We run robotics workshops in schools and build our own teaching equipment. We need a tabletop cardboard robot that walks on two legs, sees what is in front of it and greets a class by tipping its cap. Children should recognise a character, see how it moves and want to build one.

It works indoors on dry, flat tables. Pupils will hold its feet while it moves, so a blocked leg must do no harm. One switch must stop all motion. A teacher changes the cells without tools between lessons, and our technician replaces a worn drive with hand tools, without cutting a glued joint.

Our lessons use a 5 V controller module, 43 × 18 mm, with a mini USB socket. Our mains adaptors give 6 V and 3 A through a 5.5/2.1 mm plug. Both must fit.

Our workshop has a laser cutter, filament printers, a small lathe and mill, and a soldering bench. We buy from sheet-metal, moulding, wire-forming, circuit-board and hobby-electronics suppliers.

| Need | Target or limit |
|---|---|
| Yearly volume | 50 |
| Materials and bought parts | at most €45 each |
| Mass with cells | at most 400 g |
| Crate space, standing straight, cap in any position | 200 wide × 120 deep × 220 mm high |
| Step on a flat table | at least 15 mm |
| Twist that each leg joint must take | 0.16 N·m |
| Supply | 6 V, from shop-bought cells or our adaptor |
| Obstacles seen | from 5 cm to 2 m |
| Cap movement | at least 10° |
| Table slope on which it stands during a cell change | 5° |

## Design

**1. What the legs must carry**

At the 400 g limit the robot weighs 3.9 N. The worst ankle load is all of it on a sole's outer edge. Each leg joint must also take 0.16 N·m when a pupil blocks it.

**2. Walking without knees**

Each leg gets two drives: a hip that yaws and an ankle that rolls. The robot tips over one foot and twists both hips. A knee would give a more natural gait, but it costs two more servos. Set upright like the ankle servos, their 32 mm flanges would also raise the 190 mm robot to 222 mm, over the limit. Cost and height both choose four leg drives.

With the hips 24 mm from the middle and swinging 25° each way, a step is 2 × 24 × sin 25° = 20 mm. The 24 mm also leaves room for the cells: half a holder (15.75 mm) and half a servo (6 mm) leave 2.25 mm between them.

**3. Soles that push the body over**

The free foot rolls 42° against its leg and pushes with its outer edge. Once the body has tipped 15°, that foot stands at 27° to the table. Its ankle is then 20 cos 27° + 32 sin 27° = 32 mm up, 12 mm higher than before. That matches 48 sin 15° across the hips.

The sole reaches 32 mm outboard of the ankle. Full weight there asks 3.9 × 0.032 = 0.125 N·m. The 9 g micro servo stalls at 0.16 N·m on 4.8 V, so about 40 mm would stall it. I rate it at half its stall for lasting loads, so the edge case may only be brief.

Inboard the sole reaches 11 mm. With both hips turned 25° the same way, the soles stay 48 cos 25° − 22 = 21.5 mm apart.

**4. Hips on the servo's own bush**

The hip servos stand shaft down in pockets of glued card, bolted through to nuts sunk in the floor. A separate bearing would hold the leg more stiffly, but it adds cost and height. I accept the servo's plain bush.

A four-arm horn lies on the leg. On one foot the roll moment can reach 3.9 × 24 = 94 N·mm. The two side screws, 10 mm apart, take this as 9.4 N each.

**5. Ankles held at both ends**

A foot hung on the servo shaft alone would load its bush with every step on the toe. So the servo drives the rear upright, and an M3 screw in the leg's front wall carries the front one on the same axis.

The leg's lower corners lie √(10² + 11.5²) = 15.2 mm from the ankle axis and the sole's top lies 16 mm from it, so the leg clears the sole at any roll angle. Once the rear upright is off, the rear wall comes off with one screw and brings the servo with it.

**6. A head that opens for the cells**

A lift-off lid would hang on its leads, and a screwed one needs tools. The head therefore hinges at the body's top rear edge, on card discs of 7 mm radius in closed rings. Its weight keeps it shut. Two cords stop it at 60°.

Four AA cells sit low between the hip servos, under a hook-and-loop strap. The holder stands at 63 mm and the front wall ends at 98 mm, so it lifts 35 mm and comes out forwards between the cords.

**7. The cap's servo rides in the cap**

In the head, the board and controller hang 21.6 mm below the top panel. That leaves 13.5 mm above the cells' strap, which the leads need for their slack loops; a servo, 12 mm wide, would fill it. So the servo goes into the cap, where its crank pin presses on a stainless wire rod fixed to the body. The pin simply lifts off when the head opens.

The 13 mm crank acts 47 mm from the cap's pivots and tilts the cap from 5° to about 20°. Stalled with the cap down, where the crank stands 23° from level, it presses with 0.16 / (0.013 cos 23°) = 13.4 N. The rod's foot multiplies this by 18.5/9.3 to 27 N on its cable tie, which is rated at 80 N.

**8. Card, gauge and process**

Panels are 2.5 mm card. The cap's box and most stacked plies are 1.5 mm, which saves weight high up and lets screw seats be built to height. There are 35 different card shapes; at 50 robots a year a die for each would not pay, so all are laser-cut. Fingers have 0.2 mm play in their notches.

**9. Power, leads and eyes**

- Five equal servos draw 2.5 A when all are stalled and about 1 A in walking. A resettable fuse at the holder holds 1.35 A.
- One rocker switch is to break the return of both cells and adaptor, through the board.
- An opening alone would give the adaptor's plug no contact, so a 5.5/2.1 mm jack stands on the board, 1 mm behind the head's left wall. The opening is 12 mm square and lets the plug's body follow through the wall.
- A step-up converter and regulator, still to be chosen, are to keep the controller at 5 V until the servo rail sags to 2.5 V.
- Ankle leads leave through the legs' inner walls and rise through the middle of the floor. All body leads cross the hinge in slack loops.
- An ultrasonic sensor, rated from 2 to 400 cm, puts its two 16 mm cans through the face as eyes.

**Making**

- Card pieces: laser-cut, then glued. The peak is also creased up 14° over a warm former.
- Rod: bent from 2 mm stainless 304 wire.
- Expansion board: FR4, etched and soldered.
- Bought: servos and horns, controller, sensor, switch, jack, holder, cells, fuse, plugs, sockets, headers, fasteners, spacers, strap, cable tie and cord.

**Assembly**

1. Glue the inserts to the floor, bolt in the hip servos and close the body round the head's rear wall and hinge discs.
2. Build each leg with its horn and screw it to its hip from below, through the open leg.
3. Fit pivot and foot, then the rear wall with its servo, then the heel.
4. Strap in the cells. Hook in the rod and tie its foot.
5. Build the cap and screw its servo in through the side holes.
6. Wire the head while it is open on four sides, close it, slide it onto its rear wall and tie the cords.
7. Glue on the cap bar and cheeks, then screw on the cap.

**Check against the brief**

- **Volume, 50:** met; no piece needs a die or mould.
- **Cost:** not costed; materials and bought parts must be priced and summed against €45 before release. Four leg drives, one servo type, plain hip bushes and laser-cut card serve it.
- **Mass:** estimated at 287 g; dense card could bring it to about 330 g. To be weighed.
- **Crate space:** met, at 157 × 98 × 190 mm with the cap at its upper stop.
- **Step:** 20 mm by geometry; slip to be tested.
- **Joint twist:** to be tested. The ankle horn's screw bears 0.16/0.013 = 12.3 N on 2 × 3 mm of card, or 2 MPa. Fresh cells give 6 V, where the servo can stall above its 4.8 V figure, so the test is done on those. A single stalled servo draws about 0.5 A, which the fuse lets pass, so a foot held for long may overheat it. The need that a blocked leg does no harm is therefore missed. Before release, each servo's supply must get a timed cut-out against a lasting stall. Still to be worked out are its current, between about 1/4 = 0.25 A for each leg drive in walking and 0.5 A stalled, and by trial a delay that lets a step pass but ends a stall before the servo overheats.
- **Supply, controller and adaptor:** missed. Cells, controller and the adaptor's plug fit, but the board's power circuit is still to be designed. Without it the adaptor feeds nothing and the controller gets no 5 V. Its fuse, diode, converter and regulator must be chosen and find room on the board before release, with a cut-off against adaptors of more than 6 V, which can damage the servos and heat them in a pupil's hands. The cut-off must still pass a 6 V adaptor at the top of its tolerance.
- **Obstacles:** within the sensor's rating; to be tested under the cap's rim.
- **Cap movement:** met, about 15°.
- **Character:** eyes, smile and cap are drawn; whether children recognise one and want to build it is to be tried with a class.
- **One stop switch:** not shown yet. The rocker and its leads are drawn, but the board's power circuit must still take both returns through them, with no way round.
- **Cells without tools, drives with hand tools:** met; every servo is held by screws.
- **5° slope:** missed in mid-step. With head open, cells out and legs straight it is estimated at 6°; to be tested. Stopped in mid-step without cells, the robot can topple if the head falls open. Before release it must get a loose stand that carries it under the body's floor, with the feet hanging free in any leg position; until then the legs must be set straight first. Rolled and turned, a sole reaches about 46 mm ahead of its hip's axis, past the floor's front edge at 36.5 mm, so the stand's arms must reach in from outside the feet. Their shape, and where they bear clear of rod, strap and cords, are still to be worked out. The model still lacks this stand, the servos' timed cut-outs, and the board's power circuit with its cut-off.

Weak spots that stay open:

- The hip bushes may let the body sag sideways, toward the lifted leg, as they wear; a walking trial must show when a servo is due for change.
- Both feet turned 45° inwards would collide, so the control program must turn the hips together.
- Servo and sensor plugs are unkeyed. Turned round, the sensor's reverses its supply, so plugs and headers must get matching marks.

design.py (build123d, millimetres) builds the pieces and their assembly, and ends with product, the parts list, where each made piece names the folder of its shop programs. Its other words: bodies: what moves as one, the first standing still; joins: how the copies of a body hold; joints: a tree, each at 0 in the pose drawn; holds_by: the pair that keeps a setting, or hand, or load; stops: copies that meet at the end of a range; followers: pushed along until they touch; cables: drawn only; order: each copy with the way it comes from, and how far; show: about six seconds of the product at work; slings: cloth or cord fast to two bodies; in_place: wound, tied or threaded where it sits; yearly: how many are made in a year; spec: the ratings, loads, sizes and flows of such a product; drives: what moves each axis; balances: it walks, flies, swims or balances. Part 1 of 2:

FILE: design.py
"""Cardboard biped: two yawing hips, two rolling ankles, a hinged head and a cap that a fifth servo tips.

The robot faces -y and its left is +x. Heights are those of the robot standing straight.
Card panels are drawn flat, as they lie on the laser.
"""
from math import cos, pi, radians, sin, tan

from build123d import *


T = 2.5  # panels
PLY = 1.5  # the cap's box and the plies that screws hold in
PLAY = 0.2  # a notch or slot is this much wider than its finger
CLEAR, PILOT = 2.2, 1.5  # holes for a 2 mm screw
DRIVER_WAY = 4.6  # passes its head and the driver
NUT_AF, NUT_TRAP_L = 4, 7  # ISO 4032 M2, and the slot that keeps it from turning
PIVOT_SEAT, PIVOT_BORE = 3.1, 3.3  # the M3 ankle pivot is glued in the one and runs in the other
WASHER_T = 0.5  # ISO 7089 M3

# Body and head
WIDTH, DEPTH = 69, 73
BODY_Z, BODY_H, HEAD_H = 58, 40, 35
SEAM_Z = BODY_Z + BODY_H
CROWN_Z = SEAM_Z + HEAD_H
FINGERS = 4  # along each level edge of body, head and cap
FINGER_X, FINGER_Y, FINGER_Z = 6.2, 6.7, 6
BODY_JOINT_Z, HEAD_JOINT_Z = 22, 16.5  # middle of the two fingers on an upright edge
EYE_D, EYE_PITCH, EYE_Z, EYE_PROUD = 16, 26, 15.5, 5
SMILE_W, SMILE_SAG, SMILE_LIP, SMILE_R, SMILE_TIP_R, SMILE_Z = 36, 10, 2, 14, 0.5, 29
LUG_R, LUG_GAP = 10, 0.4
DISC_R, DISC_PLAY, EAR_H = 7, 0.15, 6.5
STAY_D, STAY_KNOT, STAY_HOLE, STAY_FOLD = 1, 2.5, 2, 3  # two cords, tied through floor and head top, hold the open head
STAY_X, STAY_YS, STAY_LEAN = 23.5, (-31, -25.5), 3  # at the floor; they lean outward, past the cap servo's plate
HATCH_W, HATCH_L, HATCH_Y = 39, 45, -4.5  # in the head's top, under the cap
LEAD_WAY = 13  # square opening in the middle of the floor
SWITCH_Y, SWITCH_Z, SWITCH_CUT = 26, 23.5, (9, 13.5)  # opening for a KCD11 rocker
JACK_CUT, USB_CUT = (12, 12), (14, 12.5)
JACK_CUT_Z, USB_CUT_Z = 21, 11.75

# Micro servo, SG90 size; z = 0 is the flange's face on the spline's side
SERVO_L, SERVO_W, SERVO_NOSE = 22.5, 12, 6
SERVO_MID = SERVO_L / 2 - SERVO_NOSE
SERVO_BASE, SERVO_TOP, BOSS_TOP, SPLINE_TOP = 18.5, 4, 7.5, 11
FLANGE_L, FLANGE_T, FLANGE_PITCH, FLANGE_SLIT = 32, 2.5, 28, 1
CASE_SEAM, CASE_SEAMS = 0.2, (-14.5, -4)  # where base and gear cover meet the middle case
FLANGE_HOLES = (SERVO_MID - FLANGE_PITCH / 2, SERVO_MID + FLANGE_PITCH / 2)
BOSS_D, IDLER_D, IDLER_X, BOSS_PLAY = 11.6, 5.4, 6.5, 0.4
SPLINE_D, SPLINE_TEETH, SPLINE_DEEP = 4.8, 20, 0.25
LEAD_DOWN = 12  # where the lead leaves the case's nose
POCKET_L, POCKET_W = 23, 12.5
HUB_D, HUB_Z, HORN_T, HORN_ARM, HORN_TIP = 7, 8, 1.5, 16, 4
HORN_TOP = SPLINE_TOP + HORN_T
CROSS_ARM = 8.5  # the hip horn's two short arms, which take the leg's roll
HIP_SCREW_R, CROSS_SCREW_R, CRANK_R = 7, 5, 13  # the horns' holes there are drilled out

# Legs and feet
HIP_X, ANKLE_Z = 24, 20
INSERT_PLIES = 2
HIP_SERVO_Z = BODY_Z + 2 * T + INSERT_PLIES * PLY
LEG_W, LEG_D, LEG_H = 20, 34, 45
LEG_TOP = HIP_SERVO_Z - HORN_TOP
LEG_Z = LEG_TOP - LEG_H
LEG_FINGER, LEG_FINGERS_X, LEG_FINGERS_Y, LEG_FINGERS_Z = 3, 2, 4, 5
HIP_SCREWS = [(0, HIP_SCREW_R), (0, -HIP_SCREW_R), (CROSS_SCREW_R, 0), (-CROSS_SCREW_R, 0)]
LEG_LEAD_CUT, LEG_LEAD_Z = (9, 5), 45.5  # passes a servo plug
FRAME_L, FRAME_PLIES = 33.5, 3  # the ankle servo's seat
ANKLE_SERVO_Y = LEG_D / 2 - T - FRAME_PLIES * PLY
CLEAT_H, CLEAT_PLIES = 6.5, 3  # takes the rear wall's screw
WALL_SCREW_Z = LEG_TOP - T - CLEAT_H / 2
SOLE_IN, SOLE_OUT, SOLE_L, SOLE_CLIP_X, SOLE_CLIP_Y, SOLE_R = 11, 32, 64, 5.5, 7.5, 3
SOLE_Z = T + PLY
SOLE_RIM, SOLE_WINDOW_L, SOLE_WINDOW_Y = 3.5, 37, 3.5  # in the undersole
UPRIGHT_OUT, UPRIGHT_H, UPRIGHT_CREST, UPRIGHT_SHOULDER, UPRIGHT_R, UPRIGHT_TOE_R = 21, 27, 5, 12, 1.5, 2.5
UPRIGHT_PLIES, HEEL_L, HORN_SLANT = 2, 10, 60
HEEL_Y = ANKLE_SERVO_Y + SPLINE_TOP  # the rear upright's back, where the horn lies
UPRIGHT_Y = HEEL_Y - UPRIGHT_PLIES * PLY
GAP = UPRIGHT_Y - LEG_D / 2  # between leg and uprights
UPRIGHT_TAB, UPRIGHT_TAB_H, UPRIGHT_TABS = 8, 3.5, (-3, 13)
HEEL_SCREWS = [(x, HEEL_Y + 6.5) for x in (-1, 11)]  # with room for a socket

# Cap; its own frame stands in the middle of its rim
CAP_W, CAP_D, CAP_H = 85, 88, 38
CAP_FINGER, CAP_FINGER_Z = 7.6, 7
CAP_ASKEW = 4.5
PEAK_L, PEAK_W, PEAK_R, PEAK_LIFT, PEAK_ROOT, CREASE_R = 58, 85, 16, 14, 0.5, 6
PEAK_FINGER_L = 4  # through the wall and on into a bead of hot melt, which also runs along the root's top
BROW_L, BROW_H = 37, 17.5
BROWS = ((24, 12.5, -8), (-29.5, 21, -26))  # across, up, slant
CAP_PIVOT_Y, CAP_PIVOT_Z = 26, 22  # in the cap
CAP_AXIS = (1.5, 31, 142)  # the same point on the head
CAP_BUSH = (5, 3.2, 2)  # outside, bore, length: the cap turns on two spacers that 2.9 mm tapping screws clamp to the cheeks
CAP_PLAY, CHEEK_PILOT, CHEEK_PLIES = 0.3, 2.2, 2
CHEEK_X = CAP_W / 2 - PLY - CAP_PLAY - CHEEK_PLIES * T  # a cheek's inner face
CHEEK_R, CHEEK_L, CHEEK_SLOT, BAR_AHEAD = 5.5, 13, 5, 8
BAR_TAB, BAR_TAB_PITCH, BAR_ARCH = 10, 36, (24, 8)
CAP_SERVO = (19.5, -8, 17.5)
PLATE_X = CAP_SERVO[0]
PLATE_END, PLATE_TAB, PLATE_TABS, PLATE_PLIES = 6, 8, (-28, -6), 2
PLATE_WINDOW, PLATE_WINDOW_AT = (38, 6.5), (-18, 30)
CAP_LOW, CAP_HIGH = 5, 25.3  # its tilt from level at both stops
PIN_D, PIN_L = 2, 10  # the crank pin, an M2 screw with a thread-locked nut, ends too near the wall for the rod to slip by

# Rod
ROD_D, ROD_X, ROD_Y = 2, 37.5, -22.4
ROD_KNEE_R, ROD_BEND_R = 7, 3
ROD_HOOK_X, ROD_HOOK_H = 19, 9
ROD_REST_L = 24  # the crank pin lands on it at any angle of the crank when the head is shut
TIE_X, TIE_PITCH, TIE_HOLE = 28.3, 5.4, 2.8  # a cable tie holds the rod's foot up, with 30 N when the servo stalls
TIE_W, TIE_T, TIE_HEAD = 2.5, 1, (4.5, 4.5, 3.5)

# Cells and holder
CELL_D, CELL_L, CELL_X, CELL_Z = 14.3, 50.3, 7.35, 7.8  # IEC LR6
HOLDER_W, HOLDER_L, HOLDER_H, HOLDER_END, HOLDER_STUD = 31.5, 58, 30, 1.5, 0.7
HOLDER_Y, HOLDER_PLAY, HOLDER_R = -4.7, 0.25, 1.5
HOLDER_Z = BODY_Z + 2 * T
INSERT_IN, INSERT_L = 13, 57
STRAP_W, STRAP_T, STRAP_LAP, STRAP_Y, STRAP_SLOT = 10, 1.2, 24, -14, (2.2, 10.5)
FUSE_BODY = (12, 3, 9)

# Expansion board, seen from its parts' side with the sockets toward +x; it hangs upside down in the head
PCB_L, PCB_W, PCB_HOLE = 58, 54, 2.2
PCB_T = 1
MODULE_T = 1.6  # boards of controller and sensor
PCB_HOLE_X, PCB_HOLE_Y = 26, 24
PCB_X, PCB_Y = 2, 5
PCB_CORNERS = [(x * PCB_HOLE_X, y * PCB_HOLE_Y) for x in (1, -1) for y in (1, -1)]
PCB_SPACER = (4, CLEAR, 4)  # outside, bore, length
PITCH, POST, CONTACT = 2.54, 0.64, 0.6  # square-post headers and the contacts that grip them
NANO_X, NANO_Y, NANO_ROWS, NANO_PINS = 6.7, -1.5, 6 * PITCH, 15
SOCKET_H, HEADER_H, HEADER_PIN, PLUG_H = 8.5, 2.5, 6, 14
JACK_Y = 14.5
JACK_BODY, JACK_AXIS, JACK_BORE, JACK_PIN_D = (14.4, 9, 11), 6.5, (6.3, 9.5), 2  # its axis above the board; bore across and deep
NANO_FIRST = NANO_X - (NANO_PINS - 1) * PITCH / 2
DIGITAL_X, DIGITAL_Y, DIGITAL_PORTS = NANO_FIRST + 4 * PITCH, -16.5, 11  # D2 to D12, in line with their pins
ANALOG_X, ANALOG_Y, ANALOG_PORTS = -20, 16.5, 8
SENSOR_PORT, POWER_PORT = (-23, 7), (-12, -19.3)
XH_WAYS, XH_PITCH, XH_BODY, XH_WALL, XH_FLOOR, XH_MATED = 4, 2.5, (5.75, 12.4, 7), 0.8, 2, 9.8  # keyed JST XH power socket

# Range sensor, HC-SR04
SENSOR_L, SENSOR_H, CAN_H = 45, 20, 12
SENSOR_ROW, SENSOR_PINS_BACK = 8.5, 4  # its right-angle header: from the middle, and behind the board

SIDES = (1, -1)
HIP = {1: 17, -1: 8}
ANKLE = {1: -7, -1: -10}
CAP_TILT = 10
HIP_SWING, ANKLE_SWING = 45, 45  # the program's limits, each way; a servo has 90
HEAD_SWING = 60  # past its balance at 48, and not so far that the robot tips with its cells out

FOOTED = (Align.CENTER, Align.MIN)
STANDING = (Align.CENTER, Align.CENTER, Align.MIN)
HANGING = (Align.CENTER, Align.CENTER, Align.MAX)


# Outlines that several panels share

def end_outline(width, height, finger, level_z, upright, upright_z, levels=FINGERS, uprights=2, t=T):
    """A front or rear wall: notched down both sides and along one level edge."""
    with BuildSketch() as outline:
        Rectangle(width, height, align=FOOTED)
        with Locations((0, level_z)), GridLocations(2 * finger, 0, levels, 1):
            Rectangle(finger + PLAY, t, mode=Mode.SUBTRACT)
        with Locations((0, upright_z)), GridLocations(width - t, 2 * upright, 2, uprights):
            Rectangle(t, upright + PLAY, mode=Mode.SUBTRACT)
    return outline.sketch


def side_outline(depth, height, finger, level_z, upright, upright_z, levels=FINGERS, uprights=2, t=T):
    """A side wall: fingers into both ends, notched along one level edge."""
    with BuildSketch() as outline:
        Rectangle(depth - 2 * t, height, align=FOOTED)
        with Locations((0, upright_z)), GridLocations(0, 2 * upright, 1, uprights):
            Rectangle(depth, upright)
        with Locations((0, level_z)), GridLocations(2 * finger, 0, levels, 1):
            Rectangle(finger + PLAY, t, mode=Mode.SUBTRACT)
    return outline.sketch


def deck_outline(width, depth, finger_x, finger_y, count_x=FINGERS, count_y=FINGERS, t=T):
    """A floor or top: fingers all round."""
    with BuildSketch() as outline:
        Rectangle(width - 2 * t, depth - 2 * t)
        with GridLocations(2 * finger_x, 0, count_x, 1):
            Rectangle(finger_x, depth)
        with GridLocations(0, 2 * finger_y, 1, count_y):
            Rectangle(width, finger_y)
    return outline.sketch


def keyhole():
    """Room for a servo's output boss and the idler boss beside it."""
    with BuildSketch() as outline:
        Circle((BOSS_D + BOSS_PLAY) / 2)
        SlotCenterPoint((IDLER_X / 2, 0), (IDLER_X, 0), IDLER_D + BOSS_PLAY)
    return outline.sketch


def strap_slot():
    with BuildSketch() as outline:
        with Locations(((HOLDER_W - PLAY) / 2, STRAP_Y)):
            Rectangle(*STRAP_SLOT, align=(Align.MIN, Align.CENTER))
    return outline.sketch


def tie_holes():
    with BuildSketch() as outline:
        with Locations((TIE_X, ROD_Y)), GridLocations(0, TIE_PITCH, 1, 2):
            Circle(TIE_HOLE / 2)
    return outline.sketch


def stay_holes(z):
    with BuildSketch() as outline:
        with Locations(*[(s * (STAY_X + (z - BODY_Z) * tan(radians(STAY_LEAN))), y) for s in SIDES for y in STAY_YS]):
            Circle(STAY_HOLE / 2)
    return outline.sketch


# Body

def make_body_front():
    with BuildPart() as panel:
        extrude(end_outline(WIDTH, BODY_H, FINGER_X, T / 2, FINGER_Z, BODY_JOINT_Z), T)
    return panel.part


def make_body_rear():
    with BuildPart() as panel:
        with BuildSketch():
            add(end_outline(WIDTH, BODY_H, FINGER_X, T / 2, FINGER_Z, BODY_JOINT_Z))
            with Locations((0, BODY_H)), GridLocations(WIDTH - T, 0, 2, 1):
                Rectangle(T + 2 * PLAY, 2 * LUG_R, mode=Mode.SUBTRACT)
        extrude(amount=T)
    return panel.part


def body_side_outline():
    """The lug is a closed ring round the hinge disc."""
    with BuildSketch() as outline:
        add(side_outline(DEPTH, BODY_H, FINGER_Y, T / 2, FINGER_Z, BODY_JOINT_Z))
        with Locations((DEPTH / 2, BODY_H)):
            Circle(LUG_R)
            Circle(DISC_R + DISC_PLAY, mode=Mode.SUBTRACT)
    return outline.sketch


def make_body_right():
    with BuildPart() as panel:
        extrude(body_side_outline(), T)
    return panel.part


def make_body_left():
    with BuildPart() as panel:
        with BuildSketch():
            add(body_side_outline())
            with Locations((SWITCH_Y, SWITCH_Z)):
                Rectangle(*SWITCH_CUT, mode=Mode.SUBTRACT)
        extrude(amount=T)
    return panel.part


def make_body_floor():
    with BuildPart() as panel:
        with BuildSketch():
            add(deck_outline(WIDTH, DEPTH, FINGER_X, FINGER_Y))
            RectangleRounded(LEAD_WAY, LEAD_WAY, 1.5, mode=Mode.SUBTRACT)
            with GridLocations(2 * HIP_X, 0, 2, 1):
                add(keyhole(), rotation=90, mode=Mode.SUBTRACT)
                with Locations(*[(0, y) for y in FLANGE_HOLES]):  # the hip bolts' nuts lie sunk, clear of the horns
                    Rectangle(NUT_AF, NUT_TRAP_L, mode=Mode.SUBTRACT)
            add([strap_slot(), strap_slot().mirror(Plane.YZ), tie_holes(), stay_holes(BODY_Z)], mode=Mode.SUBTRACT)
            with Locations((ROD_HOOK_X, ROD_Y)):  # the rod's hook comes out of its bend here
                SlotCenterPoint((ROD_D / 2, 0), (ROD_D, 0), ROD_D + PLAY, mode=Mode.SUBTRACT)
            with Locations((ROD_X, ROD_Y)):  # seat of the rod's knee
                Rectangle(2 * ROD_KNEE_R, ROD_D + PLAY, mode=Mode.SUBTRACT)
        extrude(amount=T)
    return panel.part


def insert_outline():
    """A strip along a side wall, with the hip servo's pocket."""
    with BuildSketch() as outline:
        with Locations((INSERT_IN, 0)):
            Rectangle(WIDTH / 2 - T - INSERT_IN, INSERT_L, align=(Align.MIN, Align.CENTER))
        with Locations((HIP_X, SERVO_MID)):
            Rectangle(POCKET_W, POCKET_L, mode=Mode.SUBTRACT)
        with Locations(*[(HIP_X, y) for y in FLANGE_HOLES]):
            Circle(CLEAR / 2, mode=Mode.SUBTRACT)
        add([strap_slot(), tie_holes(), stay_holes(BODY_Z)], mode=Mode.SUBTRACT)
        with Locations((ROD_HOOK_X, ROD_Y)):  # socket of the rod's hook
            Circle((ROD_D + PLAY) / 2, mode=Mode.SUBTRACT)
    return outline.sketch


def make_lower_insert():
    with BuildPart() as panel:
        extrude(insert_outline(), T)
    return panel.part


def make_upper_insert():
    with BuildPart() as panel:
        with BuildSketch():
            add(insert_outline())
            with Locations((0, HOLDER_Y)):  # seat of the cell holder
                Rectangle(HOLDER_W + 2 * HOLDER_PLAY, HOLDER_L + 2 * HOLDER_PLAY, mode=Mode.SUBTRACT)
        extrude(amount=PLY)
    return panel.part


def make_smile():
    with BuildPart() as panel:
        with BuildSketch() as outline:
            with BuildLine():
                ThreePointArc((-SMILE_W / 2, 0), (0, -SMILE_LIP), (SMILE_W / 2, 0))
                FilletPolyline((-SMILE_W / 2, 0), (0, -SMILE_SAG), (SMILE_W / 2, 0), radius=SMILE_R)
            make_face()
            fillet(outline.vertices().group_by(Axis.Y)[-1], SMILE_TIP_R)
        extrude(amount=T)
    return panel.part


def make_hinge_disc():
    with BuildPart() as panel:
        with BuildSketch():
            Circle(DISC_R)
            with Locations((-T / 2, -PLAY / 2)):  # takes the head's ear
                Rectangle(T + PLAY, 2 * DISC_R, align=FOOTED, mode=Mode.SUBTRACT)
        extrude(amount=T)
    return panel.part


# Head

def make_face_panel():
    with BuildPart() as panel:
        with BuildSketch():
            add(end_outline(WIDTH, HEAD_H, FINGER_X, HEAD_H - T / 2, FINGER_Z, HEAD_JOINT_Z))
            with Locations((0, EYE_Z)), GridLocations(EYE_PITCH, 0, 2, 1):
                Circle((EYE_D + PLAY) / 2, mode=Mode.SUBTRACT)
        extrude(amount=T)
    return panel.part


def make_head_rear():  # its two lower corners are the hinge's ears
    with BuildPart() as panel:
        with BuildSketch():
            add(end_outline(WIDTH, HEAD_H, FINGER_X, HEAD_H - T / 2, FINGER_Z, HEAD_JOINT_Z))
            with Locations((0, EAR_H)), GridLocations(WIDTH, 0, 2, 1):
                Rectangle(2 * (T + PLAY), LUG_R + LUG_GAP - EAR_H, align=FOOTED, mode=Mode.SUBTRACT)
        extrude(amount=T)
    return panel.part


def head_side_outline():
    with BuildSketch() as outline:
        add(side_outline(DEPTH, HEAD_H, FINGER_Y, HEAD_H - T / 2, FINGER_Z, HEAD_JOINT_Z))
        with Locations((DEPTH / 2, 0)):
            Circle(LUG_R + LUG_GAP, mode=Mode.SUBTRACT)
    return outline.sketch


def make_head_right():
    with BuildPart() as panel:
        extrude(head_side_outline(), T)
    return panel.part


def make_head_left():
    with BuildPart() as panel:
        with BuildSketch():
            add(head_side_outline())
            with Locations((PCB_Y - JACK_Y, JACK_CUT_Z)):  # 5.5 / 2.1 barrel plug
                RectangleRounded(*JACK_CUT, 1, mode=Mode.SUBTRACT)
            with Locations((PCB_Y - NANO_Y, USB_CUT_Z)):  # mini USB plug of up to 10.6 x 8.5, and the cap's lead under it
                RectangleRounded(*USB_CUT, 1, mode=Mode.SUBTRACT)
        extrude(amount=T)
    return panel.part


def make_head_top():
    with BuildPart() as panel:
        with BuildSketch():
            add(deck_outline(WIDTH, DEPTH, FINGER_X, FINGER_Y))
            with Locations((0, CAP_AXIS[1] - BAR_AHEAD)), GridLocations(BAR_TAB_PITCH, 0, 2, 1):
                Rectangle(BAR_TAB + PLAY, T + PLAY, mode=Mode.SUBTRACT)
            with Locations((0, HATCH_Y)):  # the sensor's plug and lead stand up through it, and it lightens the head
                RectangleRounded(HATCH_W, HATCH_L, T, mode=Mode.SUBTRACT)
            with Locations(*[(PCB_X + x, PCB_Y + y) for x, y in PCB_CORNERS]):
                Circle(CLEAR / 2, mode=Mode.SUBTRACT)
            add(stay_holes(CROWN_Z), mode=Mode.SUBTRACT)
        extrude(amount=T)
    return panel.part


# Cap

def make_cap_bar():  # stands on the head and carries the cheeks askew
    with BuildPart() as panel:
        with BuildSketch():
            with Locations((CAP_AXIS[0], CAP_AXIS[2] - CROWN_Z)):
                with Locations(Rot(0, 0, CAP_ASKEW) * Pos(0, CHEEK_R)):
                    Rectangle(2 * CHEEK_X, 4 * CHEEK_R, align=(Align.CENTER, Align.MAX))
                Rectangle(2 * (CHEEK_X + CHEEK_PLIES * T), CHEEK_SLOT, rotation=CAP_ASKEW)
            Rectangle(CAP_W, CAP_H, align=FOOTED, mode=Mode.INTERSECT)
            RectangleRounded(BAR_ARCH[0], 2 * BAR_ARCH[1], T, mode=Mode.SUBTRACT)
            with Locations((0, -T / 2)), GridLocations(BAR_TAB_PITCH, 0, 2, 1):
                Rectangle(BAR_TAB, T)
        extrude(amount=T)
    return panel.part


def make_cap_cheek():
    with BuildPart() as panel:
        with BuildSketch():
            Rectangle(CHEEK_L, 2 * CHEEK_R, align=(Align.MAX, Align.CENTER))
            Circle(CHEEK_R)
            Circle(CHEEK_PILOT / 2, mode=Mode.SUBTRACT)
            with Locations((-BAR_AHEAD, 0)):
                Rectangle(T + PLAY, CHEEK_SLOT + PLAY, mode=Mode.SUBTRACT)
        extrude(amount=T)
    return panel.part


def make_cap_end():
    with BuildPart() as panel:
        extrude(end_outline(CAP_W, CAP_H, CAP_FINGER, CAP_H - PLY / 2, CAP_FINGER_Z, CAP_H / 2, t=PLY), PLY)
    return panel.part


def cap_side_outline():
    with BuildSketch() as outline:
        add(side_outline(CAP_D, CAP_H, CAP_FINGER, CAP_H - PLY / 2, CAP_FINGER_Z, CAP_H / 2, t=PLY))
        with Locations((CAP_PIVOT_Y, CAP_PIVOT_Z)):
            Circle((CAP_BUSH[0] + PLAY) / 2, mode=Mode.SUBTRACT)
    return outline.sketch


def make_cap_right():
    with BuildPart() as panel:
        with BuildSketch():
            add(cap_side_outline())
            with Locations(*[(CAP_SERVO[1] - x, CAP_SERVO[2]) for x in FLANGE_HOLES]):  # to the servo's flange screws
                Circle(DRIVER_WAY / 2, mode=Mode.SUBTRACT)
        extrude(amount=PLY)
    return panel.part


def make_cap_left():
    with BuildPart() as panel:
        with BuildSketch():
            add(cap_side_outline())
            with Locations((0, T / 2)), GridLocations(2 * CAP_FINGER, 0, FINGERS, 1):
                Rectangle(CAP_FINGER + PLAY, T, mode=Mode.SUBTRACT)
            with Locations(CAP_SERVO[1:]):  # to the servo's hub screw
                Circle(DRIVER_WAY / 2, mode=Mode.SUBTRACT)
        extrude(amount=PLY)
    return panel.part


def make_cap_top():
    with BuildPart() as panel:
        with BuildSketch():
            add(deck_outline(CAP_W, CAP_D, CAP_FINGER, CAP_FINGER, t=PLY))
            with Locations(*[(PLATE_X + PLATE_PLIES * PLY / 2, y) for y in PLATE_TABS]):
                Rectangle(PLATE_PLIES * PLY + PLAY, PLATE_TAB + PLAY, mode=Mode.SUBTRACT)
        extrude(amount=PLY)
    return panel.part


def peak_root_outline():
    with BuildSketch() as outline:
        Rectangle(PEAK_ROOT, PEAK_W, align=(Align.MIN, Align.CENTER))
        with Locations((-PLY / 2, 0)), GridLocations(0, 2 * CAP_FINGER, 1, FINGERS):
            Rectangle(PLY, CAP_FINGER)
        with Locations((-PEAK_FINGER_L / 2, -CAP_FINGER)), GridLocations(0, 2 * CAP_FINGER, 1, FINGERS - 1):  # the rear one must pass the cheek
            Rectangle(PEAK_FINGER_L, CAP_FINGER)
    return outline.sketch


def peak_blade_outline():
    with BuildSketch() as outline:
        Rectangle(PEAK_L - T, PEAK_W, align=(Align.MIN, Align.CENTER))
        fillet(outline.vertices().group_by(Axis.X)[-1], PEAK_R)
    return outline.sketch


def make_peak():
    crease = Axis((PEAK_ROOT, 0, T + CREASE_R), (0, -1, 0))
    with BuildPart() as panel:
        extrude(peak_root_outline(), T)
        revolve(panel.faces().sort_by(Axis.X)[-1], crease, PEAK_LIFT)
        extrude(peak_blade_outline().moved(Pos(PEAK_ROOT, 0)).rotate(crease, PEAK_LIFT), T)
    return panel.part


def make_eyebrow():
    with BuildPart() as panel:
        Box(BROW_L, BROW_H, T, align=STANDING)
    return panel.part


def make_cap_servo_plate():  # its slanted lower edge lies on the head when the cap is down
    drop = (CAP_AXIS[2] - CROWN_Z + PLATE_X * sin(radians(CAP_ASKEW))) / cos(radians(CAP_ASKEW))
    with BuildPart() as panel:
        with BuildSketch():
            with Locations((PLATE_END, 0)):
                Rectangle(PLATE_END + CAP_D / 2 - PLY, CAP_H - PLY, align=(Align.MAX, Align.MIN))
            with Locations(Pos(CAP_PIVOT_Y, CAP_PIVOT_Z) * Rot(0, 0, CAP_LOW) * Pos(0, -drop)):
                Rectangle(2 * CAP_D, CAP_H, align=(Align.CENTER, Align.MAX), mode=Mode.SUBTRACT)
            with Locations(*[(y, CAP_H - PLY / 2) for y in PLATE_TABS]):
                Rectangle(PLATE_TAB, PLY)
            with Locations(PLATE_WINDOW_AT):
                SlotOverall(*PLATE_WINDOW, mode=Mode.SUBTRACT)
            with Locations((CAP_SERVO[1] - SERVO_MID, CAP_SERVO[2] + POCKET_W / 2)):
                Rectangle(POCKET_L, CAP_H, align=(Align.CENTER, Align.MAX), mode=Mode.SUBTRACT)
            with Locations(*[(CAP_SERVO[1] - x, CAP_SERVO[2]) for x in FLANGE_HOLES]):
                Circle(PILOT / 2, mode=Mode.SUBTRACT)
        extrude(amount=PLY)
    return panel.part


def cap_on_head(tilt):
    return Pos(CAP_AXIS) * Rot(0, -CAP_ASKEW, 0) * Rot(-tilt, 0, 0) * Pos(0, -CAP_PIVOT_Y, -CAP_PIVOT_Z)


def rod_corners():
    """Hook, foot, upright and the rest, which lies just under the crank pin."""
    pin = (cap_on_head(CAP_TILT) * Pos(CAP_SERVO) * Pos(0, -CRANK_R, 0)).position
    rest_z = pin.Z + (ROD_X - pin.X) * tan(radians(CAP_ASKEW)) - (PIN_D + ROD_D) / 2 / cos(radians(CAP_ASKEW))
    foot_z = BODY_Z - ROD_D / 2
    return [Vector(ROD_HOOK_X, ROD_Y, foot_z + ROD_HOOK_H), Vector(ROD_HOOK_X, ROD_Y, foot_z), Vector(ROD_X, ROD_Y, foot_z),
            Vector(ROD_X, ROD_Y, rest_z), Vector(ROD_X, ROD_Y + ROD_REST_L, rest_z)]


ROD_RADII = (ROD_BEND_R, ROD_KNEE_R, ROD_BEND_R)


def make_rod():
    corners = rod_corners()
    with BuildPart() as rod:
        with BuildLine() as path:
            start = corners[0]
            for before, corner, after, radius in zip(corners, corners[1:], corners[2:], ROD_RADII):
                way_in, way_out = (corner - before).normalized(), (after - corner).normalized()
                Line(start, corner - way_in * radius)
                start = corner + way_out * radius
                TangentArc(corner - way_in * radius, start, tangent=way_in)
            Line(start, corners[-1])
        with BuildSketch(Plane(corners[0], z_dir=(0, 0, -1))):
            Circle(ROD_D / 2)
        sweep(path=path.line)
    return rod.part


# Legs and feet; the right limb takes the left one's pieces, turned over

def leg_end_outline():
    return end_outline(LEG_W, LEG_H, LEG_FINGER, LEG_H - T / 2, LEG_FINGER, LEG_H / 2, LEG_FINGERS_X, LEG_FINGERS_Z)


def leg_side_outline():
    return side_outline(LEG_D, LEG_H, LEG_FINGER, LEG_H - T / 2, LEG_FINGER, LEG_H / 2, LEG_FINGERS_Y, LEG_FINGERS_Z)


def make_leg_front():
    with BuildPart() as panel:
        with BuildSketch():
            add(leg_end_outline())
            with Locations((0, ANKLE_Z - LEG_Z)):
                Circle(PIVOT_SEAT / 2, mode=Mode.SUBTRACT)
        extrude(amount=T)
    return panel.part


def make_leg_rear():  # carries the ankle servo and comes off with it
    with BuildPart() as panel:
        with BuildSketch():
            add(leg_end_outline())
            with Locations((0, ANKLE_Z - LEG_Z)):
                add(keyhole(), rotation=90, mode=Mode.SUBTRACT)
            with Locations((0, WALL_SCREW_Z - LEG_Z), *[(0, ANKLE_Z + z - LEG_Z) for z in FLANGE_HOLES]):  # wall screw, and room for the flange screws' points
                Circle(CLEAR / 2, mode=Mode.SUBTRACT)
        extrude(amount=T)
    return panel.part


def make_leg_outer():
    with BuildPart() as panel:
        extrude(leg_side_outline(), T)
    return panel.part


def make_leg_inner():
    with BuildPart() as panel:
        with BuildSketch():
            add(leg_side_outline())
            with Locations((0, LEG_LEAD_Z - LEG_Z)):
                RectangleRounded(*LEG_LEAD_CUT, 1, mode=Mode.SUBTRACT)
        extrude(amount=T)
    return panel.part


def make_leg_top():
    with BuildPart() as panel:
        with BuildSketch():
            add(deck_outline(LEG_W, LEG_D, LEG_FINGER, LEG_FINGER, LEG_FINGERS_X, LEG_FINGERS_Y))
            Circle(DRIVER_WAY / 2, mode=Mode.SUBTRACT)
            with Locations(*HIP_SCREWS):
                Circle(CLEAR / 2, mode=Mode.SUBTRACT)
            with Locations((0, LEG_D / 2 - T)):  # takes the cleats' tabs
                Rectangle(LEG_FINGER, CLEAT_PLIES * PLY, align=(Align.CENTER, Align.MAX), mode=Mode.SUBTRACT)
        extrude(amount=T)
    return panel.part


def make_cleat():  # spans the leg under its top, which its tab enters; its screw stands at the origin
    with BuildPart() as panel:
        with BuildSketch():
            Rectangle(LEG_W - 2 * T, CLEAT_H)
            with Locations((0, CLEAT_H / 2)):
                Rectangle(LEG_FINGER - PLAY, T, align=FOOTED)
            Circle(PILOT / 2, mode=Mode.SUBTRACT)
        extrude(amount=PLY)
    return panel.part


def make_servo_frame():  # the servo's case lines up its plies, and the servo's boss places them on the rear wall
    with BuildPart() as panel:
        with BuildSketch(), Locations((SERVO_MID, 0)):
            RectangleRounded(FRAME_L, LEG_W - 2 * T - PLAY, 2)
            Rectangle(SERVO_L + PLAY, SERVO_W + PLAY, mode=Mode.SUBTRACT)
            with GridLocations(FLANGE_PITCH, 0, 2, 1):
                Circle(PILOT / 2, mode=Mode.SUBTRACT)
        extrude(amount=PLY)
    return panel.part


def upright_outline():
    with BuildSketch() as outline:
        Polygon((-SOLE_IN, 0), (UPRIGHT_OUT, 0), (UPRIGHT_OUT, UPRIGHT_SHOULDER), (UPRIGHT_CREST, UPRIGHT_H), (-SOLE_IN, UPRIGHT_H), align=None)
        fillet(outline.vertices().filter_by_position(Axis.Y, 1, UPRIGHT_H), UPRIGHT_R)
        fillet(outline.vertices().group_by(Axis.Y)[0].sort_by(Axis.X)[-1], UPRIGHT_TOE_R)
    return outline.sketch


def make_front_upright():
    with BuildPart() as panel:
        with BuildSketch():
            add(upright_outline())
            with Locations(*[(x, -UPRIGHT_TAB_H / 2) for x in UPRIGHT_TABS]):
                Rectangle(UPRIGHT_TAB, UPRIGHT_TAB_H)
            with Locations((0, ANKLE_Z - SOLE_Z)):
                Circle(PIVOT_BORE / 2, mode=Mode.SUBTRACT)
        extrude(amount=T)
    return panel.part


def make_rear_upright():
    with BuildPart() as panel:
        with BuildSketch():
            add(upright_outline())
            with Locations(*[(x, 0) for x in UPRIGHT_TABS]):  # the heel's fingers
                Rectangle(UPRIGHT_TAB + PLAY, T, align=FOOTED, mode=Mode.SUBTRACT)
            with Locations(Pos(0, ANKLE_Z - SOLE_Z) * Rot(0, 0, HORN_SLANT)):  # horn's hub and screw
                Circle((HUB_D + PLAY) / 2, mode=Mode.SUBTRACT)
                with Locations((0, -CRANK_R)):
                    Circle(PILOT / 2, mode=Mode.SUBTRACT)
        extrude(amount=PLY)
    return panel.part


def make_heel():  # bolted to the sole with thread-locked nuts, so that the rear upright comes off the spline
    with BuildPart() as panel:
        with BuildSketch() as outline:
            with Locations((sum(UPRIGHT_TABS) / 2, HEEL_Y)):
                Rectangle(UPRIGHT_TABS[1] - UPRIGHT_TABS[0] + UPRIGHT_TAB, HEEL_L, align=FOOTED)
            fillet(outline.vertices().group_by(Axis.Y)[-1], HEEL_L / 2)
            with Locations(*[(x, UPRIGHT_Y) for x in UPRIGHT_TABS]):
                Rectangle(UPRIGHT_TAB, UPRIGHT_PLIES * PLY, align=FOOTED)
            with Locations(*HEEL_SCREWS):
                Circle(CLEAR / 2, mode=Mode.SUBTRACT)
        extrude(amount=T)
    return panel.part


def sole_outline(screw_hole):
    with BuildSketch() as outline:
        with Locations((-SOLE_IN, 0)):
            Rectangle(SOLE_IN + SOLE_OUT, SOLE_L - 2 * SOLE_CLIP_Y, align=(Align.MIN, Align.CENTER))
        with Locations((SOLE_CLIP_X - SOLE_IN, 0)):
            Rectangle(SOLE_IN + SOLE_OUT - 2 * SOLE_CLIP_X, SOLE_L, align=(Align.MIN, Align.CENTER))
        make_hull()
        fillet(outline.vertices(), SOLE_R)
        with Locations(*[(x, -UPRIGHT_Y - T / 2) for x in UPRIGHT_TABS]):
            Rectangle(UPRIGHT_TAB + PLAY, T + PLAY, mode=Mode.SUBTRACT)
        with Locations(*HEEL_SCREWS):
            Circle(screw_hole / 2, mode=Mode.SUBTRACT)
    return outline.sketch


def make_sole():
    with BuildPart() as panel:
        extrude(sole_outline(CLEAR), PLY)
    return panel.part


def make_undersole():
    with BuildPart() as panel:
        with BuildSketch():
            add(sole_outline(DRIVER_WAY))
            with Locations(((SOLE_OUT - SOLE_IN) / 2, SOLE_WINDOW_Y)):
                RectangleRounded(SOLE_IN + SOLE_OUT - 2 * SOLE_RIM, SOLE_WINDOW_L, SOLE_R, mode=Mode.SUBTRACT)
        extrude(amount=T)
    return panel.part


def make_expansion_board():
    with BuildPart() as board:
        with BuildSketch():
            Rectangle(PCB_L, PCB_W)
            with GridLocations(2 * PCB_HOLE_X, 2 * PCB_HOLE_Y, 2, 2):
                Circle(PCB_HOLE / 2, mode=Mode.SUBTRACT)
        extrude(amount=PCB_T)
    return board.part


# Bought units

def make_servo_case():
    with BuildPart() as case:
        with BuildSketch(Plane.XY.offset(-SERVO_BASE)), Locations((SERVO_MID, 0)):
            RectangleRounded(SERVO_L, SERVO_W, 0.8)
        extrude(amount=SERVO_BASE + SERVO_TOP)
        with BuildSketch():
            with Locations((SERVO_MID, 0)):
                RectangleRounded(FLANGE_L, SERVO_W, 0.8)
            with Locations(*[(x, 0) for x in FLANGE_HOLES]):
                Circle(CLEAR / 2, mode=Mode.SUBTRACT)
            with Locations((SERVO_MID, 0)), GridLocations(FLANGE_L, 0, 2, 1):
                Rectangle(FLANGE_L - FLANGE_PITCH, FLANGE_SLIT, mode=Mode.SUBTRACT)
        extrude(amount=-FLANGE_T)
        with BuildSketch(*[Plane.XY.offset(z) for z in CASE_SEAMS]), Locations((SERVO_MID, 0)):
            Rectangle(FLANGE_L, SERVO_W)
            RectangleRounded(SERVO_L - 2 * CASE_SEAM, SERVO_W - 2 * CASE_SEAM, 0.6, mode=Mode.SUBTRACT)
        extrude(amount=CASE_SEAM, mode=Mode.SUBTRACT)
        with BuildSketch():
            Circle(BOSS_D / 2)
            SlotCenterPoint((IDLER_X / 2, 0), (IDLER_X, 0), IDLER_D)
        extrude(amount=BOSS_TOP)
        with Locations((0, 0, BOSS_TOP)):
            Hole(SPLINE_D / 2 + 0.03, BOSS_TOP)
        with Locations((SERVO_MID, 0, -SERVO_BASE)), GridLocations(SERVO_L - 3.5, SERVO_W - 3.5, 2, 2):  # the case's screws
            Cylinder(1.2, 0.8, align=STANDING, mode=Mode.SUBTRACT)
            Cylinder(1, 0.8, align=STANDING)
    return case.part


def spline_outline(across):
    with BuildSketch() as outline:
        Polygon(*[Vector(across / 2 - k % 2 * SPLINE_DEEP, 0).rotate(Axis.Z, k * 180 / SPLINE_TEETH) for k in range(2 * SPLINE_TEETH)], align=None)
    return outline.sketch


def make_servo_output():
    with BuildPart() as shaft:
        Cylinder(SPLINE_D / 2, HUB_Z, align=STANDING)
        extrude(spline_outline(SPLINE_D), SPLINE_TOP)
        with Locations((0, 0, SPLINE_TOP)):
            Hole(1, 5)
    return shaft.part


def horn(*arms):
    """Each arm: its angle, length, width at the middle of the hub, and holes as (radius, diameter)."""
    with BuildPart() as part:
        with BuildSketch(Plane.XY.offset(SPLINE_TOP)):
            Circle(HUB_D / 2)
            for angle, length, root, holes in arms:
                reach = length - HORN_TIP / 2
                with Locations(Rot(0, 0, angle)):
                    Polygon((0, -root / 2), (reach, -HORN_TIP / 2), (reach, HORN_TIP / 2), (0, root / 2), align=None)
                    with Locations((reach, 0)):
                        Circle(HORN_TIP / 2)
                    for radius, hole in holes:
                        with Locations((radius, 0)):
                            Circle(hole / 2, mode=Mode.SUBTRACT)
            Circle(CLEAR / 2, mode=Mode.SUBTRACT)
        extrude(amount=HORN_T)
        with BuildSketch(Plane.XY.offset(HUB_Z)):
            Circle(HUB_D / 2)
            add(spline_outline(SPLINE_D + 0.04), mode=Mode.SUBTRACT)
        extrude(amount=SPLINE_TOP - HUB_Z)
    return part.part


def make_cross_horn():
    return horn(*[(angle, HORN_ARM, HUB_D - 1, [(HIP_SCREW_R, PILOT), (10, 1), (12.5, 1), (14.5, 1)]) for angle in (0, 180)],
                *[(angle, CROSS_ARM, HORN_TIP + 1, [(CROSS_SCREW_R, PILOT)]) for angle in (90, 270)])


def make_single_horn():
    return horn((0, HORN_ARM, HUB_D - 1, [(5.5, 1), (7.5, 1), (10, 1), (CRANK_R, CLEAR)]))


def make_sensor_board():
    with BuildPart() as board:
        with BuildSketch():
            Rectangle(SENSOR_L, SENSOR_H)
            with GridLocations(SENSOR_L - 3.5, SENSOR_H - 3.5, 2, 2):
                Circle(0.8, mode=Mode.SUBTRACT)
        extrude(amount=-MODULE_T)
        with BuildSketch(), Locations((0, 7.5)):  # crystal
            SlotOverall(10, 4)
        extrude(amount=3.5)
        with Locations((0, 1, -MODULE_T)), GridLocations(14, 0, 3, 1):  # chips
            Box(4, 9, 1.5, align=HANGING)
        with Locations((0, -SENSOR_ROW, -MODULE_T)):  # right-angle header, its pins out past the long edge
            Box(4 * PITCH, PITCH, HEADER_H, align=HANGING)
            with GridLocations(PITCH, 0, 4, 1):
                Box(POST, POST, SENSOR_PINS_BACK + POST / 2, align=HANGING)
                with Locations((0, 0, -SENSOR_PINS_BACK)):
                    Box(POST, SENSOR_H / 2 - SENSOR_ROW + HEADER_PIN, POST, align=(Align.CENTER, Align.MAX, Align.CENTER))
    return board.part


def make_sensor_can():
    with BuildPart() as can:
        Cylinder(EYE_D / 2, CAN_H, align=STANDING)
        fillet(can.edges().sort_by(Axis.Z)[-1], 0.7)
        with Locations((0, 0, CAN_H)):
            Hole(EYE_D / 2 - 1.7, 1)
    return can.part


def make_sensor_gauze():
    with BuildPart() as gauze:
        Cylinder(EYE_D / 2 - 1.7, 0.4, align=STANDING)
    return gauze.part


def make_controller():
    """Nano module; z = 0 is where its pin strips sit on the sockets."""
    top = HEADER_H + MODULE_T
    with BuildPart() as module:
        with Locations((0, 0, HEADER_H)):
            Box(43.2, 17.8, MODULE_T, align=STANDING)
        with GridLocations(0, NANO_ROWS, 1, 2):
            Box(NANO_PINS * PITCH, 2.5, HEADER_H, align=STANDING)
        with Locations((0, 0, -HEADER_PIN)), GridLocations(PITCH, NANO_ROWS, NANO_PINS, 2):
            Box(POST, POST, HEADER_PIN + top + 0.8, align=STANDING)
        with Locations((18.5, 0, top)):  # mini USB socket
            Box(9, 7.7, 4, align=STANDING)
        with Locations((20, 0, top + 0.4)):
            Box(7, 6.9, 3.2, align=STANDING, mode=Mode.SUBTRACT)
        with Locations((5, 0, top)):  # processor
            Box(7, 7, 1.2, rotation=(0, 0, 45), align=STANDING)
        with Locations((-6, 0, top)):  # reset button
            Box(3.5, 6, 1.8, align=STANDING)
            Box(1.5, 3, 2.5, align=STANDING)
    return module.part


def make_socket_strip():
    with BuildPart() as strip:
        Box(NANO_PINS * PITCH, 2.5, SOCKET_H, align=STANDING)
        with Locations((0, 0, SOCKET_H)), GridLocations(PITCH, 0, NANO_PINS, 1):
            Box(CONTACT, CONTACT, HEADER_PIN + 0.5, align=HANGING, mode=Mode.SUBTRACT)
    return strip.part


def make_header(ways, ports=1):  # headers and sockets are drawn without their solder tails
    with BuildPart() as header:
        Box(ports * PITCH, ways * PITCH, HEADER_H, align=STANDING)
        with GridLocations(PITCH, PITCH, ports, ways):
            Box(POST, POST, HEADER_H + HEADER_PIN, align=STANDING)
    return header.part


def make_plug(ways):
    with BuildPart() as plug:
        Box(2.5, ways * PITCH, PLUG_H, align=STANDING)
        chamfer(plug.edges().filter_by(Axis.Z).group_by(Axis.X)[-1], 0.6)
        with GridLocations(0, PITCH, 1, ways):
            Box(CONTACT, CONTACT, PLUG_H, align=STANDING, mode=Mode.SUBTRACT)
        with Locations((0, 0, PLUG_H)), GridLocations(0, PITCH, 1, ways):  # wire entries
            Hole(0.7, PLUG_H - HEADER_PIN)
    return plug.part


def xh_outline(shrink):
    """The plug, with the two ribs that let it in one way round only."""
    width, length = (size - 2 * XH_WALL for size in XH_BODY[:2])
    with BuildSketch() as outline:
        Rectangle(width - shrink, length - shrink)
        with Locations((width / 2, 0)), GridLocations(0, (XH_WAYS - 1) * XH_PITCH + 1.5, 1, 2):
            Rectangle(2 * XH_WALL, 1.2 - shrink)
    return outline.sketch


def make_power_socket():
    with BuildPart() as socket:
        Box(*XH_BODY, align=STANDING)
        extrude(Pos(0, 0, XH_FLOOR) * xh_outline(0), XH_BODY[2], mode=Mode.SUBTRACT)
        with GridLocations(0, XH_PITCH, 1, XH_WAYS):
            Box(POST, POST, XH_BODY[2] - 1, align=STANDING)
    return socket.part


def make_power_plug():
    height = XH_MATED - XH_FLOOR
    with BuildPart() as plug:
        extrude(xh_outline(0.1), height)
        with GridLocations(0, XH_PITCH, 1, XH_WAYS):
            Box(CONTACT, CONTACT, height, align=STANDING, mode=Mode.SUBTRACT)
        with Locations((0, 0, height)), GridLocations(0, XH_PITCH, 1, XH_WAYS):  # wire entries
            Hole(0.8, XH_MATED - XH_BODY[2] + 1)
    return plug.part


def make_jack():
    """Barrel jack for the adaptor; its mouth is at x = 0 and faces +x."""
    bore_d, bore_l = JACK_BORE
    with BuildPart() as jack:
        with Locations((-JACK_BODY[0] / 2, 0, 0)):
            Box(*JACK_BODY, align=STANDING)
        with Locations(Plane((0, 0, JACK_AXIS), z_dir=(1, 0, 0))):
            Cylinder(bore_d / 2, bore_l, align=HANGING, mode=Mode.SUBTRACT)
            Cylinder(JACK_PIN_D / 2, bore_l, align=HANGING)
    return jack.part


def make_switch():
    """z = 0 is the wall's outer face; y runs up."""
    with BuildPart() as switch:
        Box(10.5, 15, 1.8, align=STANDING)
        chamfer(switch.edges().group_by(Axis.Z)[-1], 0.6)
        Box(SWITCH_CUT[0] - PLAY, SWITCH_CUT[1] - PLAY, 10, align=HANGING)
        with BuildSketch(Plane.YZ):  # rocker
            Polygon((-5.5, 1), (5.5, 1), (5.5, 4.6), (0, 2.6), (-5.5, 2.2), align=None)
        extrude(amount=3.5, both=True)
        with Locations((0, 0, -10)), GridLocations(0, 6, 1, 2):  # solder tags
            Box(3, 0.6, 4, align=HANGING)
    return switch.part


CELL_SEATS = [(x * CELL_X, z * CELL_Z, -x * z) for z in SIDES for x in SIDES]  # across, up, the way that plus points
CELL_PLUS = HOLDER_L / 2 - HOLDER_END - HOLDER_STUD


def make_cell_holder():
    room = HOLDER_L - 2 * HOLDER_END
    with BuildPart() as holder:
        Box(HOLDER_W, HOLDER_L, HOLDER_H)
        fillet(holder.edges().filter_by(Axis.Y), HOLDER_R)
        with BuildSketch(Plane.XZ):
            with GridLocations(2 * CELL_X, 2 * CELL_Z, 2, 2):
                Circle(CELL_D / 2 + 0.3)
            with GridLocations(0, 2 * CELL_Z + HOLDER_H / 2, 1, 2):
                Rectangle(2 * CELL_X + CELL_D - 0.6, HOLDER_H / 2)
        extrude(amount=room / 2, both=True, mode=Mode.SUBTRACT)
        for x, z, plus in CELL_SEATS:
            with Locations(Plane((x, plus * room / 2, z), z_dir=(0, -plus, 0))):  # stud
                Cylinder(2.5, HOLDER_STUD, align=STANDING)
            with Locations(Plane((x, -plus * room / 2, z), z_dir=(0, plus, 0))):  # conical spring, as the cell presses it
                Cone(4.5, 2.5, room - HOLDER_STUD - CELL_L, align=STANDING)
    return holder.part


def make_cell():
    with BuildPart() as cell:
        Cylinder(CELL_D / 2, CELL_L - 1.2, align=STANDING)
        chamfer(cell.edges().filter_by(GeomType.CIRCLE), 0.4)
        Cylinder(2.55, CELL_L, align=STANDING)
    return cell.part


def make_fuse():  # in its sleeve, the leads along x
    with BuildPart() as fuse:
        Box(*FUSE_BODY)
        fillet(fuse.edges().filter_by(Axis.X), 1.2)
    return fuse.part


def make_strap():  # round the holder and under the floor, lapped on top; z = 0 is the floor's underside
    height = HOLDER_Z + HOLDER_H - BODY_Z
    with BuildPart() as strap:
        with BuildSketch(Plane.XZ) as band:
            with Locations((0, height / 2)):
                RectangleRounded(HOLDER_W + 2 * STRAP_T, height + 2 * STRAP_T, STRAP_T + HOLDER_R)
                Rectangle(HOLDER_W, height, mode=Mode.SUBTRACT)
            fillet(band.face().inner_wires()[0].vertices().group_by(Axis.Y)[-1], HOLDER_R)
            with Locations((0, height + STRAP_T)):
                Rectangle(STRAP_LAP, STRAP_T, align=FOOTED)
        extrude(amount=STRAP_W / 2, both=True)
    return strap.part


def make_rod_tie():  # round the rod's foot and up through floor and inserts; z = 0 is under the rod
    height = HIP_SERVO_Z - BODY_Z + ROD_D
    with BuildPart() as tie:
        with BuildSketch(Plane.YZ) as band:
            with Locations((0, -TIE_T)):
                Rectangle(TIE_PITCH + TIE_T, height + 2 * TIE_T, align=FOOTED)
            fillet(band.vertices().group_by(Axis.Y)[0], ROD_D + TIE_T)
            Rectangle(TIE_PITCH - TIE_T, height, align=FOOTED, mode=Mode.SUBTRACT)
            fillet(band.face().inner_wires()[0].vertices().group_by(Axis.Y)[0], ROD_D)
        extrude(amount=TIE_W / 2, both=True)
        with Locations((0, -TIE_PITCH / 2, height)):
            Box(*TIE_HEAD, align=STANDING)
    return tie.part


def make_head_stay():  # z = 0 is the floor's underside
    """A knotted loop at each end. The slack between the knots is drawn as one fold; it is taken up when the head is open."""
    front, back = STAY_YS
    bottom, top = -STAY_D / 2, (CROWN_Z - BODY_Z) / cos(radians(STAY_LEAN)) + STAY_D / 2
    low, high, seam = HIP_SERVO_Z - BODY_Z + STAY_KNOT / 2, top - T - (STAY_D + STAY_KNOT) / 2, BODY_H
    lower, upper = (Vector(0, front - DEPTH / 2, z - seam) for z in (low, high))  # the knots, from the hinge
    fold = front + ((upper.rotate(Axis.X, -HEAD_SWING) - lower).length - (high - low)) / 2
    corners = [(front + STAY_D, low), (back, low), (back, bottom), (front, bottom),
               (front, seam), (fold, seam), (fold, seam + STAY_FOLD), (front, seam + STAY_FOLD),
               (front, top), (back, top), (back, high), (front + STAY_D, high)]
    with BuildPart() as stay:
        with BuildLine(Plane.YZ) as path:
            FilletPolyline(*corners, radius=STAY_D)
        with BuildSketch(Plane((0, *corners[0]), z_dir=(0, 1, 0))):
            Circle(STAY_D / 2)
        sweep(path=path.line)
        with Locations(*[(0, front + STAY_D / 2, z) for z in (low, high)]):
            Sphere(STAY_KNOT / 2, rotation=(0, 90, 0))
    return stay.part


def make_spacer(outside, bore, length):
    with BuildPart() as spacer:
        Cylinder(outside / 2, length, align=STANDING)
        Hole(bore / 2)
    return spacer.part

def make_screw(d, length, head_d, head_h, point=0):
    with BuildPart() as screw:
        Cylinder(head_d / 2, head_h, align=STANDING)
        fillet(screw.edges().sort_by(Axis.Z)[-1], head_h / 2)
        Cylinder(d / 2, length, align=HANGING)
        if point:
            chamfer(screw.edges().sort_by(Axis.Z)[0], 0.4 * d, 0.8 * d, reference=screw.faces().sort_by(Axis.Z)[0])
        with Locations((0, 0, head_h)), PolarLocations(0, 2, angular_range=180):  # cross recess
            Box(0.55 * head_d, 0.2 * d, head_h / 2, align=HANGING, mode=Mode.SUBTRACT)
    return screw.part


def make_lock_nut():
    with BuildPart() as nut:
        with BuildSketch():
            RegularPolygon(5.5 / 2, 6, major_radius=False)
        extrude(amount=2.4)
        Cylinder(2.6, 4, align=STANDING)
        fillet(nut.edges().sort_by(Axis.Z)[-1], 0.4)
        Hole(1.5)
    return nut.part


def make_washer():
    with BuildPart() as washer:
        Cylinder(3.5, WASHER_T, align=STANDING)
        Hole(1.6)
    return washer.part


def make_small_nut():
    with BuildPart() as nut:
        with BuildSketch():
            RegularPolygon(NUT_AF / 2, 6, major_radius=False)
        extrude(amount=1.6)
        Hole(1)
    return nut.part



def laid(origin, x_dir, z_dir):
    return Plane(origin, x_dir, z_dir).location


def across(y, z, x=0, side=1, t=T):
    """A panel square to y, from y to y + t; side -1 turns it over."""
    return laid((x, y + t * (side > 0), z), (side, 0, 0), (0, -side, 0))


def along(x, z, y=0):
    """A panel square to x, from x toward the left."""
    return laid((x, y, z), (0, 1, 0), (1, 0, 0))


def level(z, side, thickness):
    """A level panel from z up; side -1 turns it over."""
    return laid((0, 0, z + thickness * (side < 0)), (side, 0, 0), (0, 0, side))


def pointing(origin, way):
    return Plane(origin, z_dir=way).location


def hip_turn(side):
    return Pos(side * HIP_X, 0, 0) * Rot(0, 0, HIP[side])


def ankle_turn(side):
    return Pos(0, 0, ANKLE_Z) * Rot(0, ANKLE[side], 0) * Pos(0, 0, -ANKLE_Z)


TORSO = hip_turn(1) * (hip_turn(1) * ankle_turn(1)).inverse()
LEG = {s: TORSO * hip_turn(s) for s in SIDES}
FOOT = {s: LEG[s] * ankle_turn(s) for s in SIDES}
CAP = TORSO * cap_on_head(CAP_TILT)
CHEEKS = TORSO * Pos(CAP_AXIS) * Rot(0, -CAP_ASKEW, 0)
PCB = TORSO * Pos(PCB_X, PCB_Y, CROWN_Z - T - PCB_SPACER[2]) * Rot(180, 0, 0)
PCB_TOP = PCB * Pos(0, 0, PCB_T)
SENSOR = TORSO * laid((0, CAN_H - EYE_PROUD - DEPTH / 2, SEAM_Z + EYE_Z), (-1, 0, 0), (0, -1, 0))  # pins up, clear of the cells
SENSOR_PLUG = SENSOR * laid((0, -SENSOR_H / 2, -MODULE_T - SENSOR_PINS_BACK), (0, 0, 1), (0, -1, 0))
HOLDER = TORSO * Pos(0, HOLDER_Y, HOLDER_Z + HOLDER_H / 2)
HOLDER_BACK = HOLDER_Y + HOLDER_L / 2
TAG_Z = HOLDER_Z + HOLDER_H / 2 - CELL_Z  # the holder's tags lie behind the lower cells: plus at the left one's stud, minus at the right one's spring
FUSE = TORSO * Pos(-7, HOLDER_BACK + FUSE_BODY[1] / 2, 76)
SWITCH = TORSO * along(WIDTH / 2, BODY_Z + SWITCH_Z, SWITCH_Y)

# Servos in turn: left hip, right hip, left ankle, right ankle, cap
SERVOS = [*[TORSO * laid((s * HIP_X, 0, HIP_SERVO_Z), (0, 1, 0), (0, 0, -1)) for s in SIDES],
          *[LEG[s] * laid((0, ANKLE_SERVO_Y, ANKLE_Z), (0, 0, 1), (0, 1, 0)) for s in SIDES],
          CAP * laid(CAP_SERVO, (0, -1, 0), (1, 0, 0))]
HORNS = [*[LEG[s] * laid((0, 0, HIP_SERVO_Z), (0, 1, 0), (0, 0, -1)) for s in SIDES],
         *[FOOT[s] * laid((0, ANKLE_SERVO_Y, ANKLE_Z), (s * sin(radians(HORN_SLANT)), 0, -cos(radians(HORN_SLANT))), (0, 1, 0)) for s in SIDES],
         SERVOS[4]]
# Ankle pivots; z = 0 is under the screw's head
PIVOTS = [LEG[s] * laid((0, T - LEG_D / 2, ANKLE_Z), (1, 0, 0), (0, 1, 0)) for s in SIDES]
# Cap pivots; z = 0 is a cheek's outer face
CAP_PIVOTS = [CHEEKS * pointing((s * (CHEEK_X + CHEEK_PLIES * T), 0, 0), (s, 0, 0)) for s in SIDES]
DIGITAL = [(DIGITAL_X + k * PITCH, DIGITAL_Y) for k in range(DIGITAL_PORTS)]
ANALOG = [(ANALOG_X + k * PITCH, ANALOG_Y) for k in range(ANALOG_PORTS)]

if __name__ == "__main__":
    lower_insert, upper_insert, hinge_disc, head_stay = make_lower_insert(), make_upper_insert(), make_hinge_disc(), make_head_stay()
    cap_cheek, cap_end, eyebrow, cap_servo_plate = make_cap_cheek(), make_cap_end(), make_eyebrow(), make_cap_servo_plate()
    leg_front, leg_rear, leg_outer, leg_inner, leg_top = make_leg_front(), make_leg_rear(), make_leg_outer(), make_leg_inner(), make_leg_top()
    cleat, servo_frame, front_upright, rear_upright = make_cleat(), make_servo_frame(), make_front_upright(), make_rear_upright()
    heel, sole, undersole = make_heel(), make_sole(), make_undersole()
    servo_case, servo_output, cross_horn, single_horn = make_servo_case(), make_servo_output(), make_cross_horn(), make_single_horn()
    can, gauze, socket_strip, servo_plug, sensor_plug = make_sensor_can(), make_sensor_gauze(), make_socket_strip(), make_plug(3), make_plug(4)
    cell, lock_nut, washer = make_cell(), make_lock_nut(), make_washer()
    board_spacer, cap_bush = make_spacer(*PCB_SPACER), make_spacer(*CAP_BUSH)
    pivot_screw, hub_screw, cap_screw = make_screw(3, 12, 5.6, 2.4), make_screw(2, 5, 4, 1.6), make_screw(2.9, 9.5, 5.5, 2.4, point=True)
    long_screw, screw, short_screw = (make_screw(2, length, 3.8, 1.66, point=True) for length in (8, 6, 5))
    heel_screw, bolt, small_nut = make_screw(2, 6, 4, 1.6), make_screw(2, 10, 4, 1.6), make_small_nut()

    assembly = Compound(children=[
        TORSO * Pos(0, 0, BODY_Z) * make_body_floor(),  # Body floor-1
        TORSO * across(-DEPTH / 2, BODY_Z) * make_body_front(),  # Body front-1
        TORSO * across(DEPTH / 2 - T, BODY_Z) * make_body_rear(),  # Body rear-1
        TORSO * along(WIDTH / 2 - T, BODY_Z) * make_body_left(),  # Body left-1
        TORSO * along(-WIDTH / 2, BODY_Z) * make_body_right(),  # Body right-1
        *[TORSO * level(BODY_Z + T, s, T) * lower_insert for s in SIDES],  # Lower insert
        *[TORSO * level(BODY_Z + 2 * T + k * PLY, s, PLY) * upper_insert for s in SIDES for k in range(INSERT_PLIES)],  # Upper insert
        TORSO * across(-DEPTH / 2 - T, BODY_Z + SMILE_Z) * make_smile(),  # Smile-1
        SWITCH * make_switch(),  # Switch-1
        HOLDER * make_cell_holder(),  # Cell holder-1
        *[HOLDER * pointing((x, plus * (CELL_PLUS - CELL_L), z), (0, plus, 0)) * cell for x, z, plus in CELL_SEATS],  # Cell
        TORSO * Pos(0, STRAP_Y, BODY_Z) * make_strap(),  # Holder strap-1
        FUSE * make_fuse(),  # Fuse-1
        TORSO * make_rod(),  # Rod-1
        TORSO * Pos(TIE_X, ROD_Y, BODY_Z - ROD_D) * make_rod_tie(),  # Rod tie-1
        *[TORSO * Pos(s * STAY_X, 0, BODY_Z) * Rot(0, s * STAY_LEAN, 0) * head_stay for s in SIDES],  # Head stay
        TORSO * across(-DEPTH / 2, SEAM_Z) * make_face_panel(),  # Face-1
        TORSO * across(DEPTH / 2 - T, SEAM_Z) * make_head_rear(),  # Head rear-1
        TORSO * along(WIDTH / 2 - T, SEAM_Z) * make_head_left(),  # Head left-1
        TORSO * along(-WIDTH / 2, SEAM_Z) * make_head_right(),  # Head right-1
        TORSO * Pos(0, 0, CROWN_Z - T) * make_head_top(),  # Head top-1
        *[TORSO * along(s * (WIDTH - T) / 2 - T / 2, SEAM_Z, DEPTH / 2) * hinge_disc for s in SIDES],  # Hinge disc
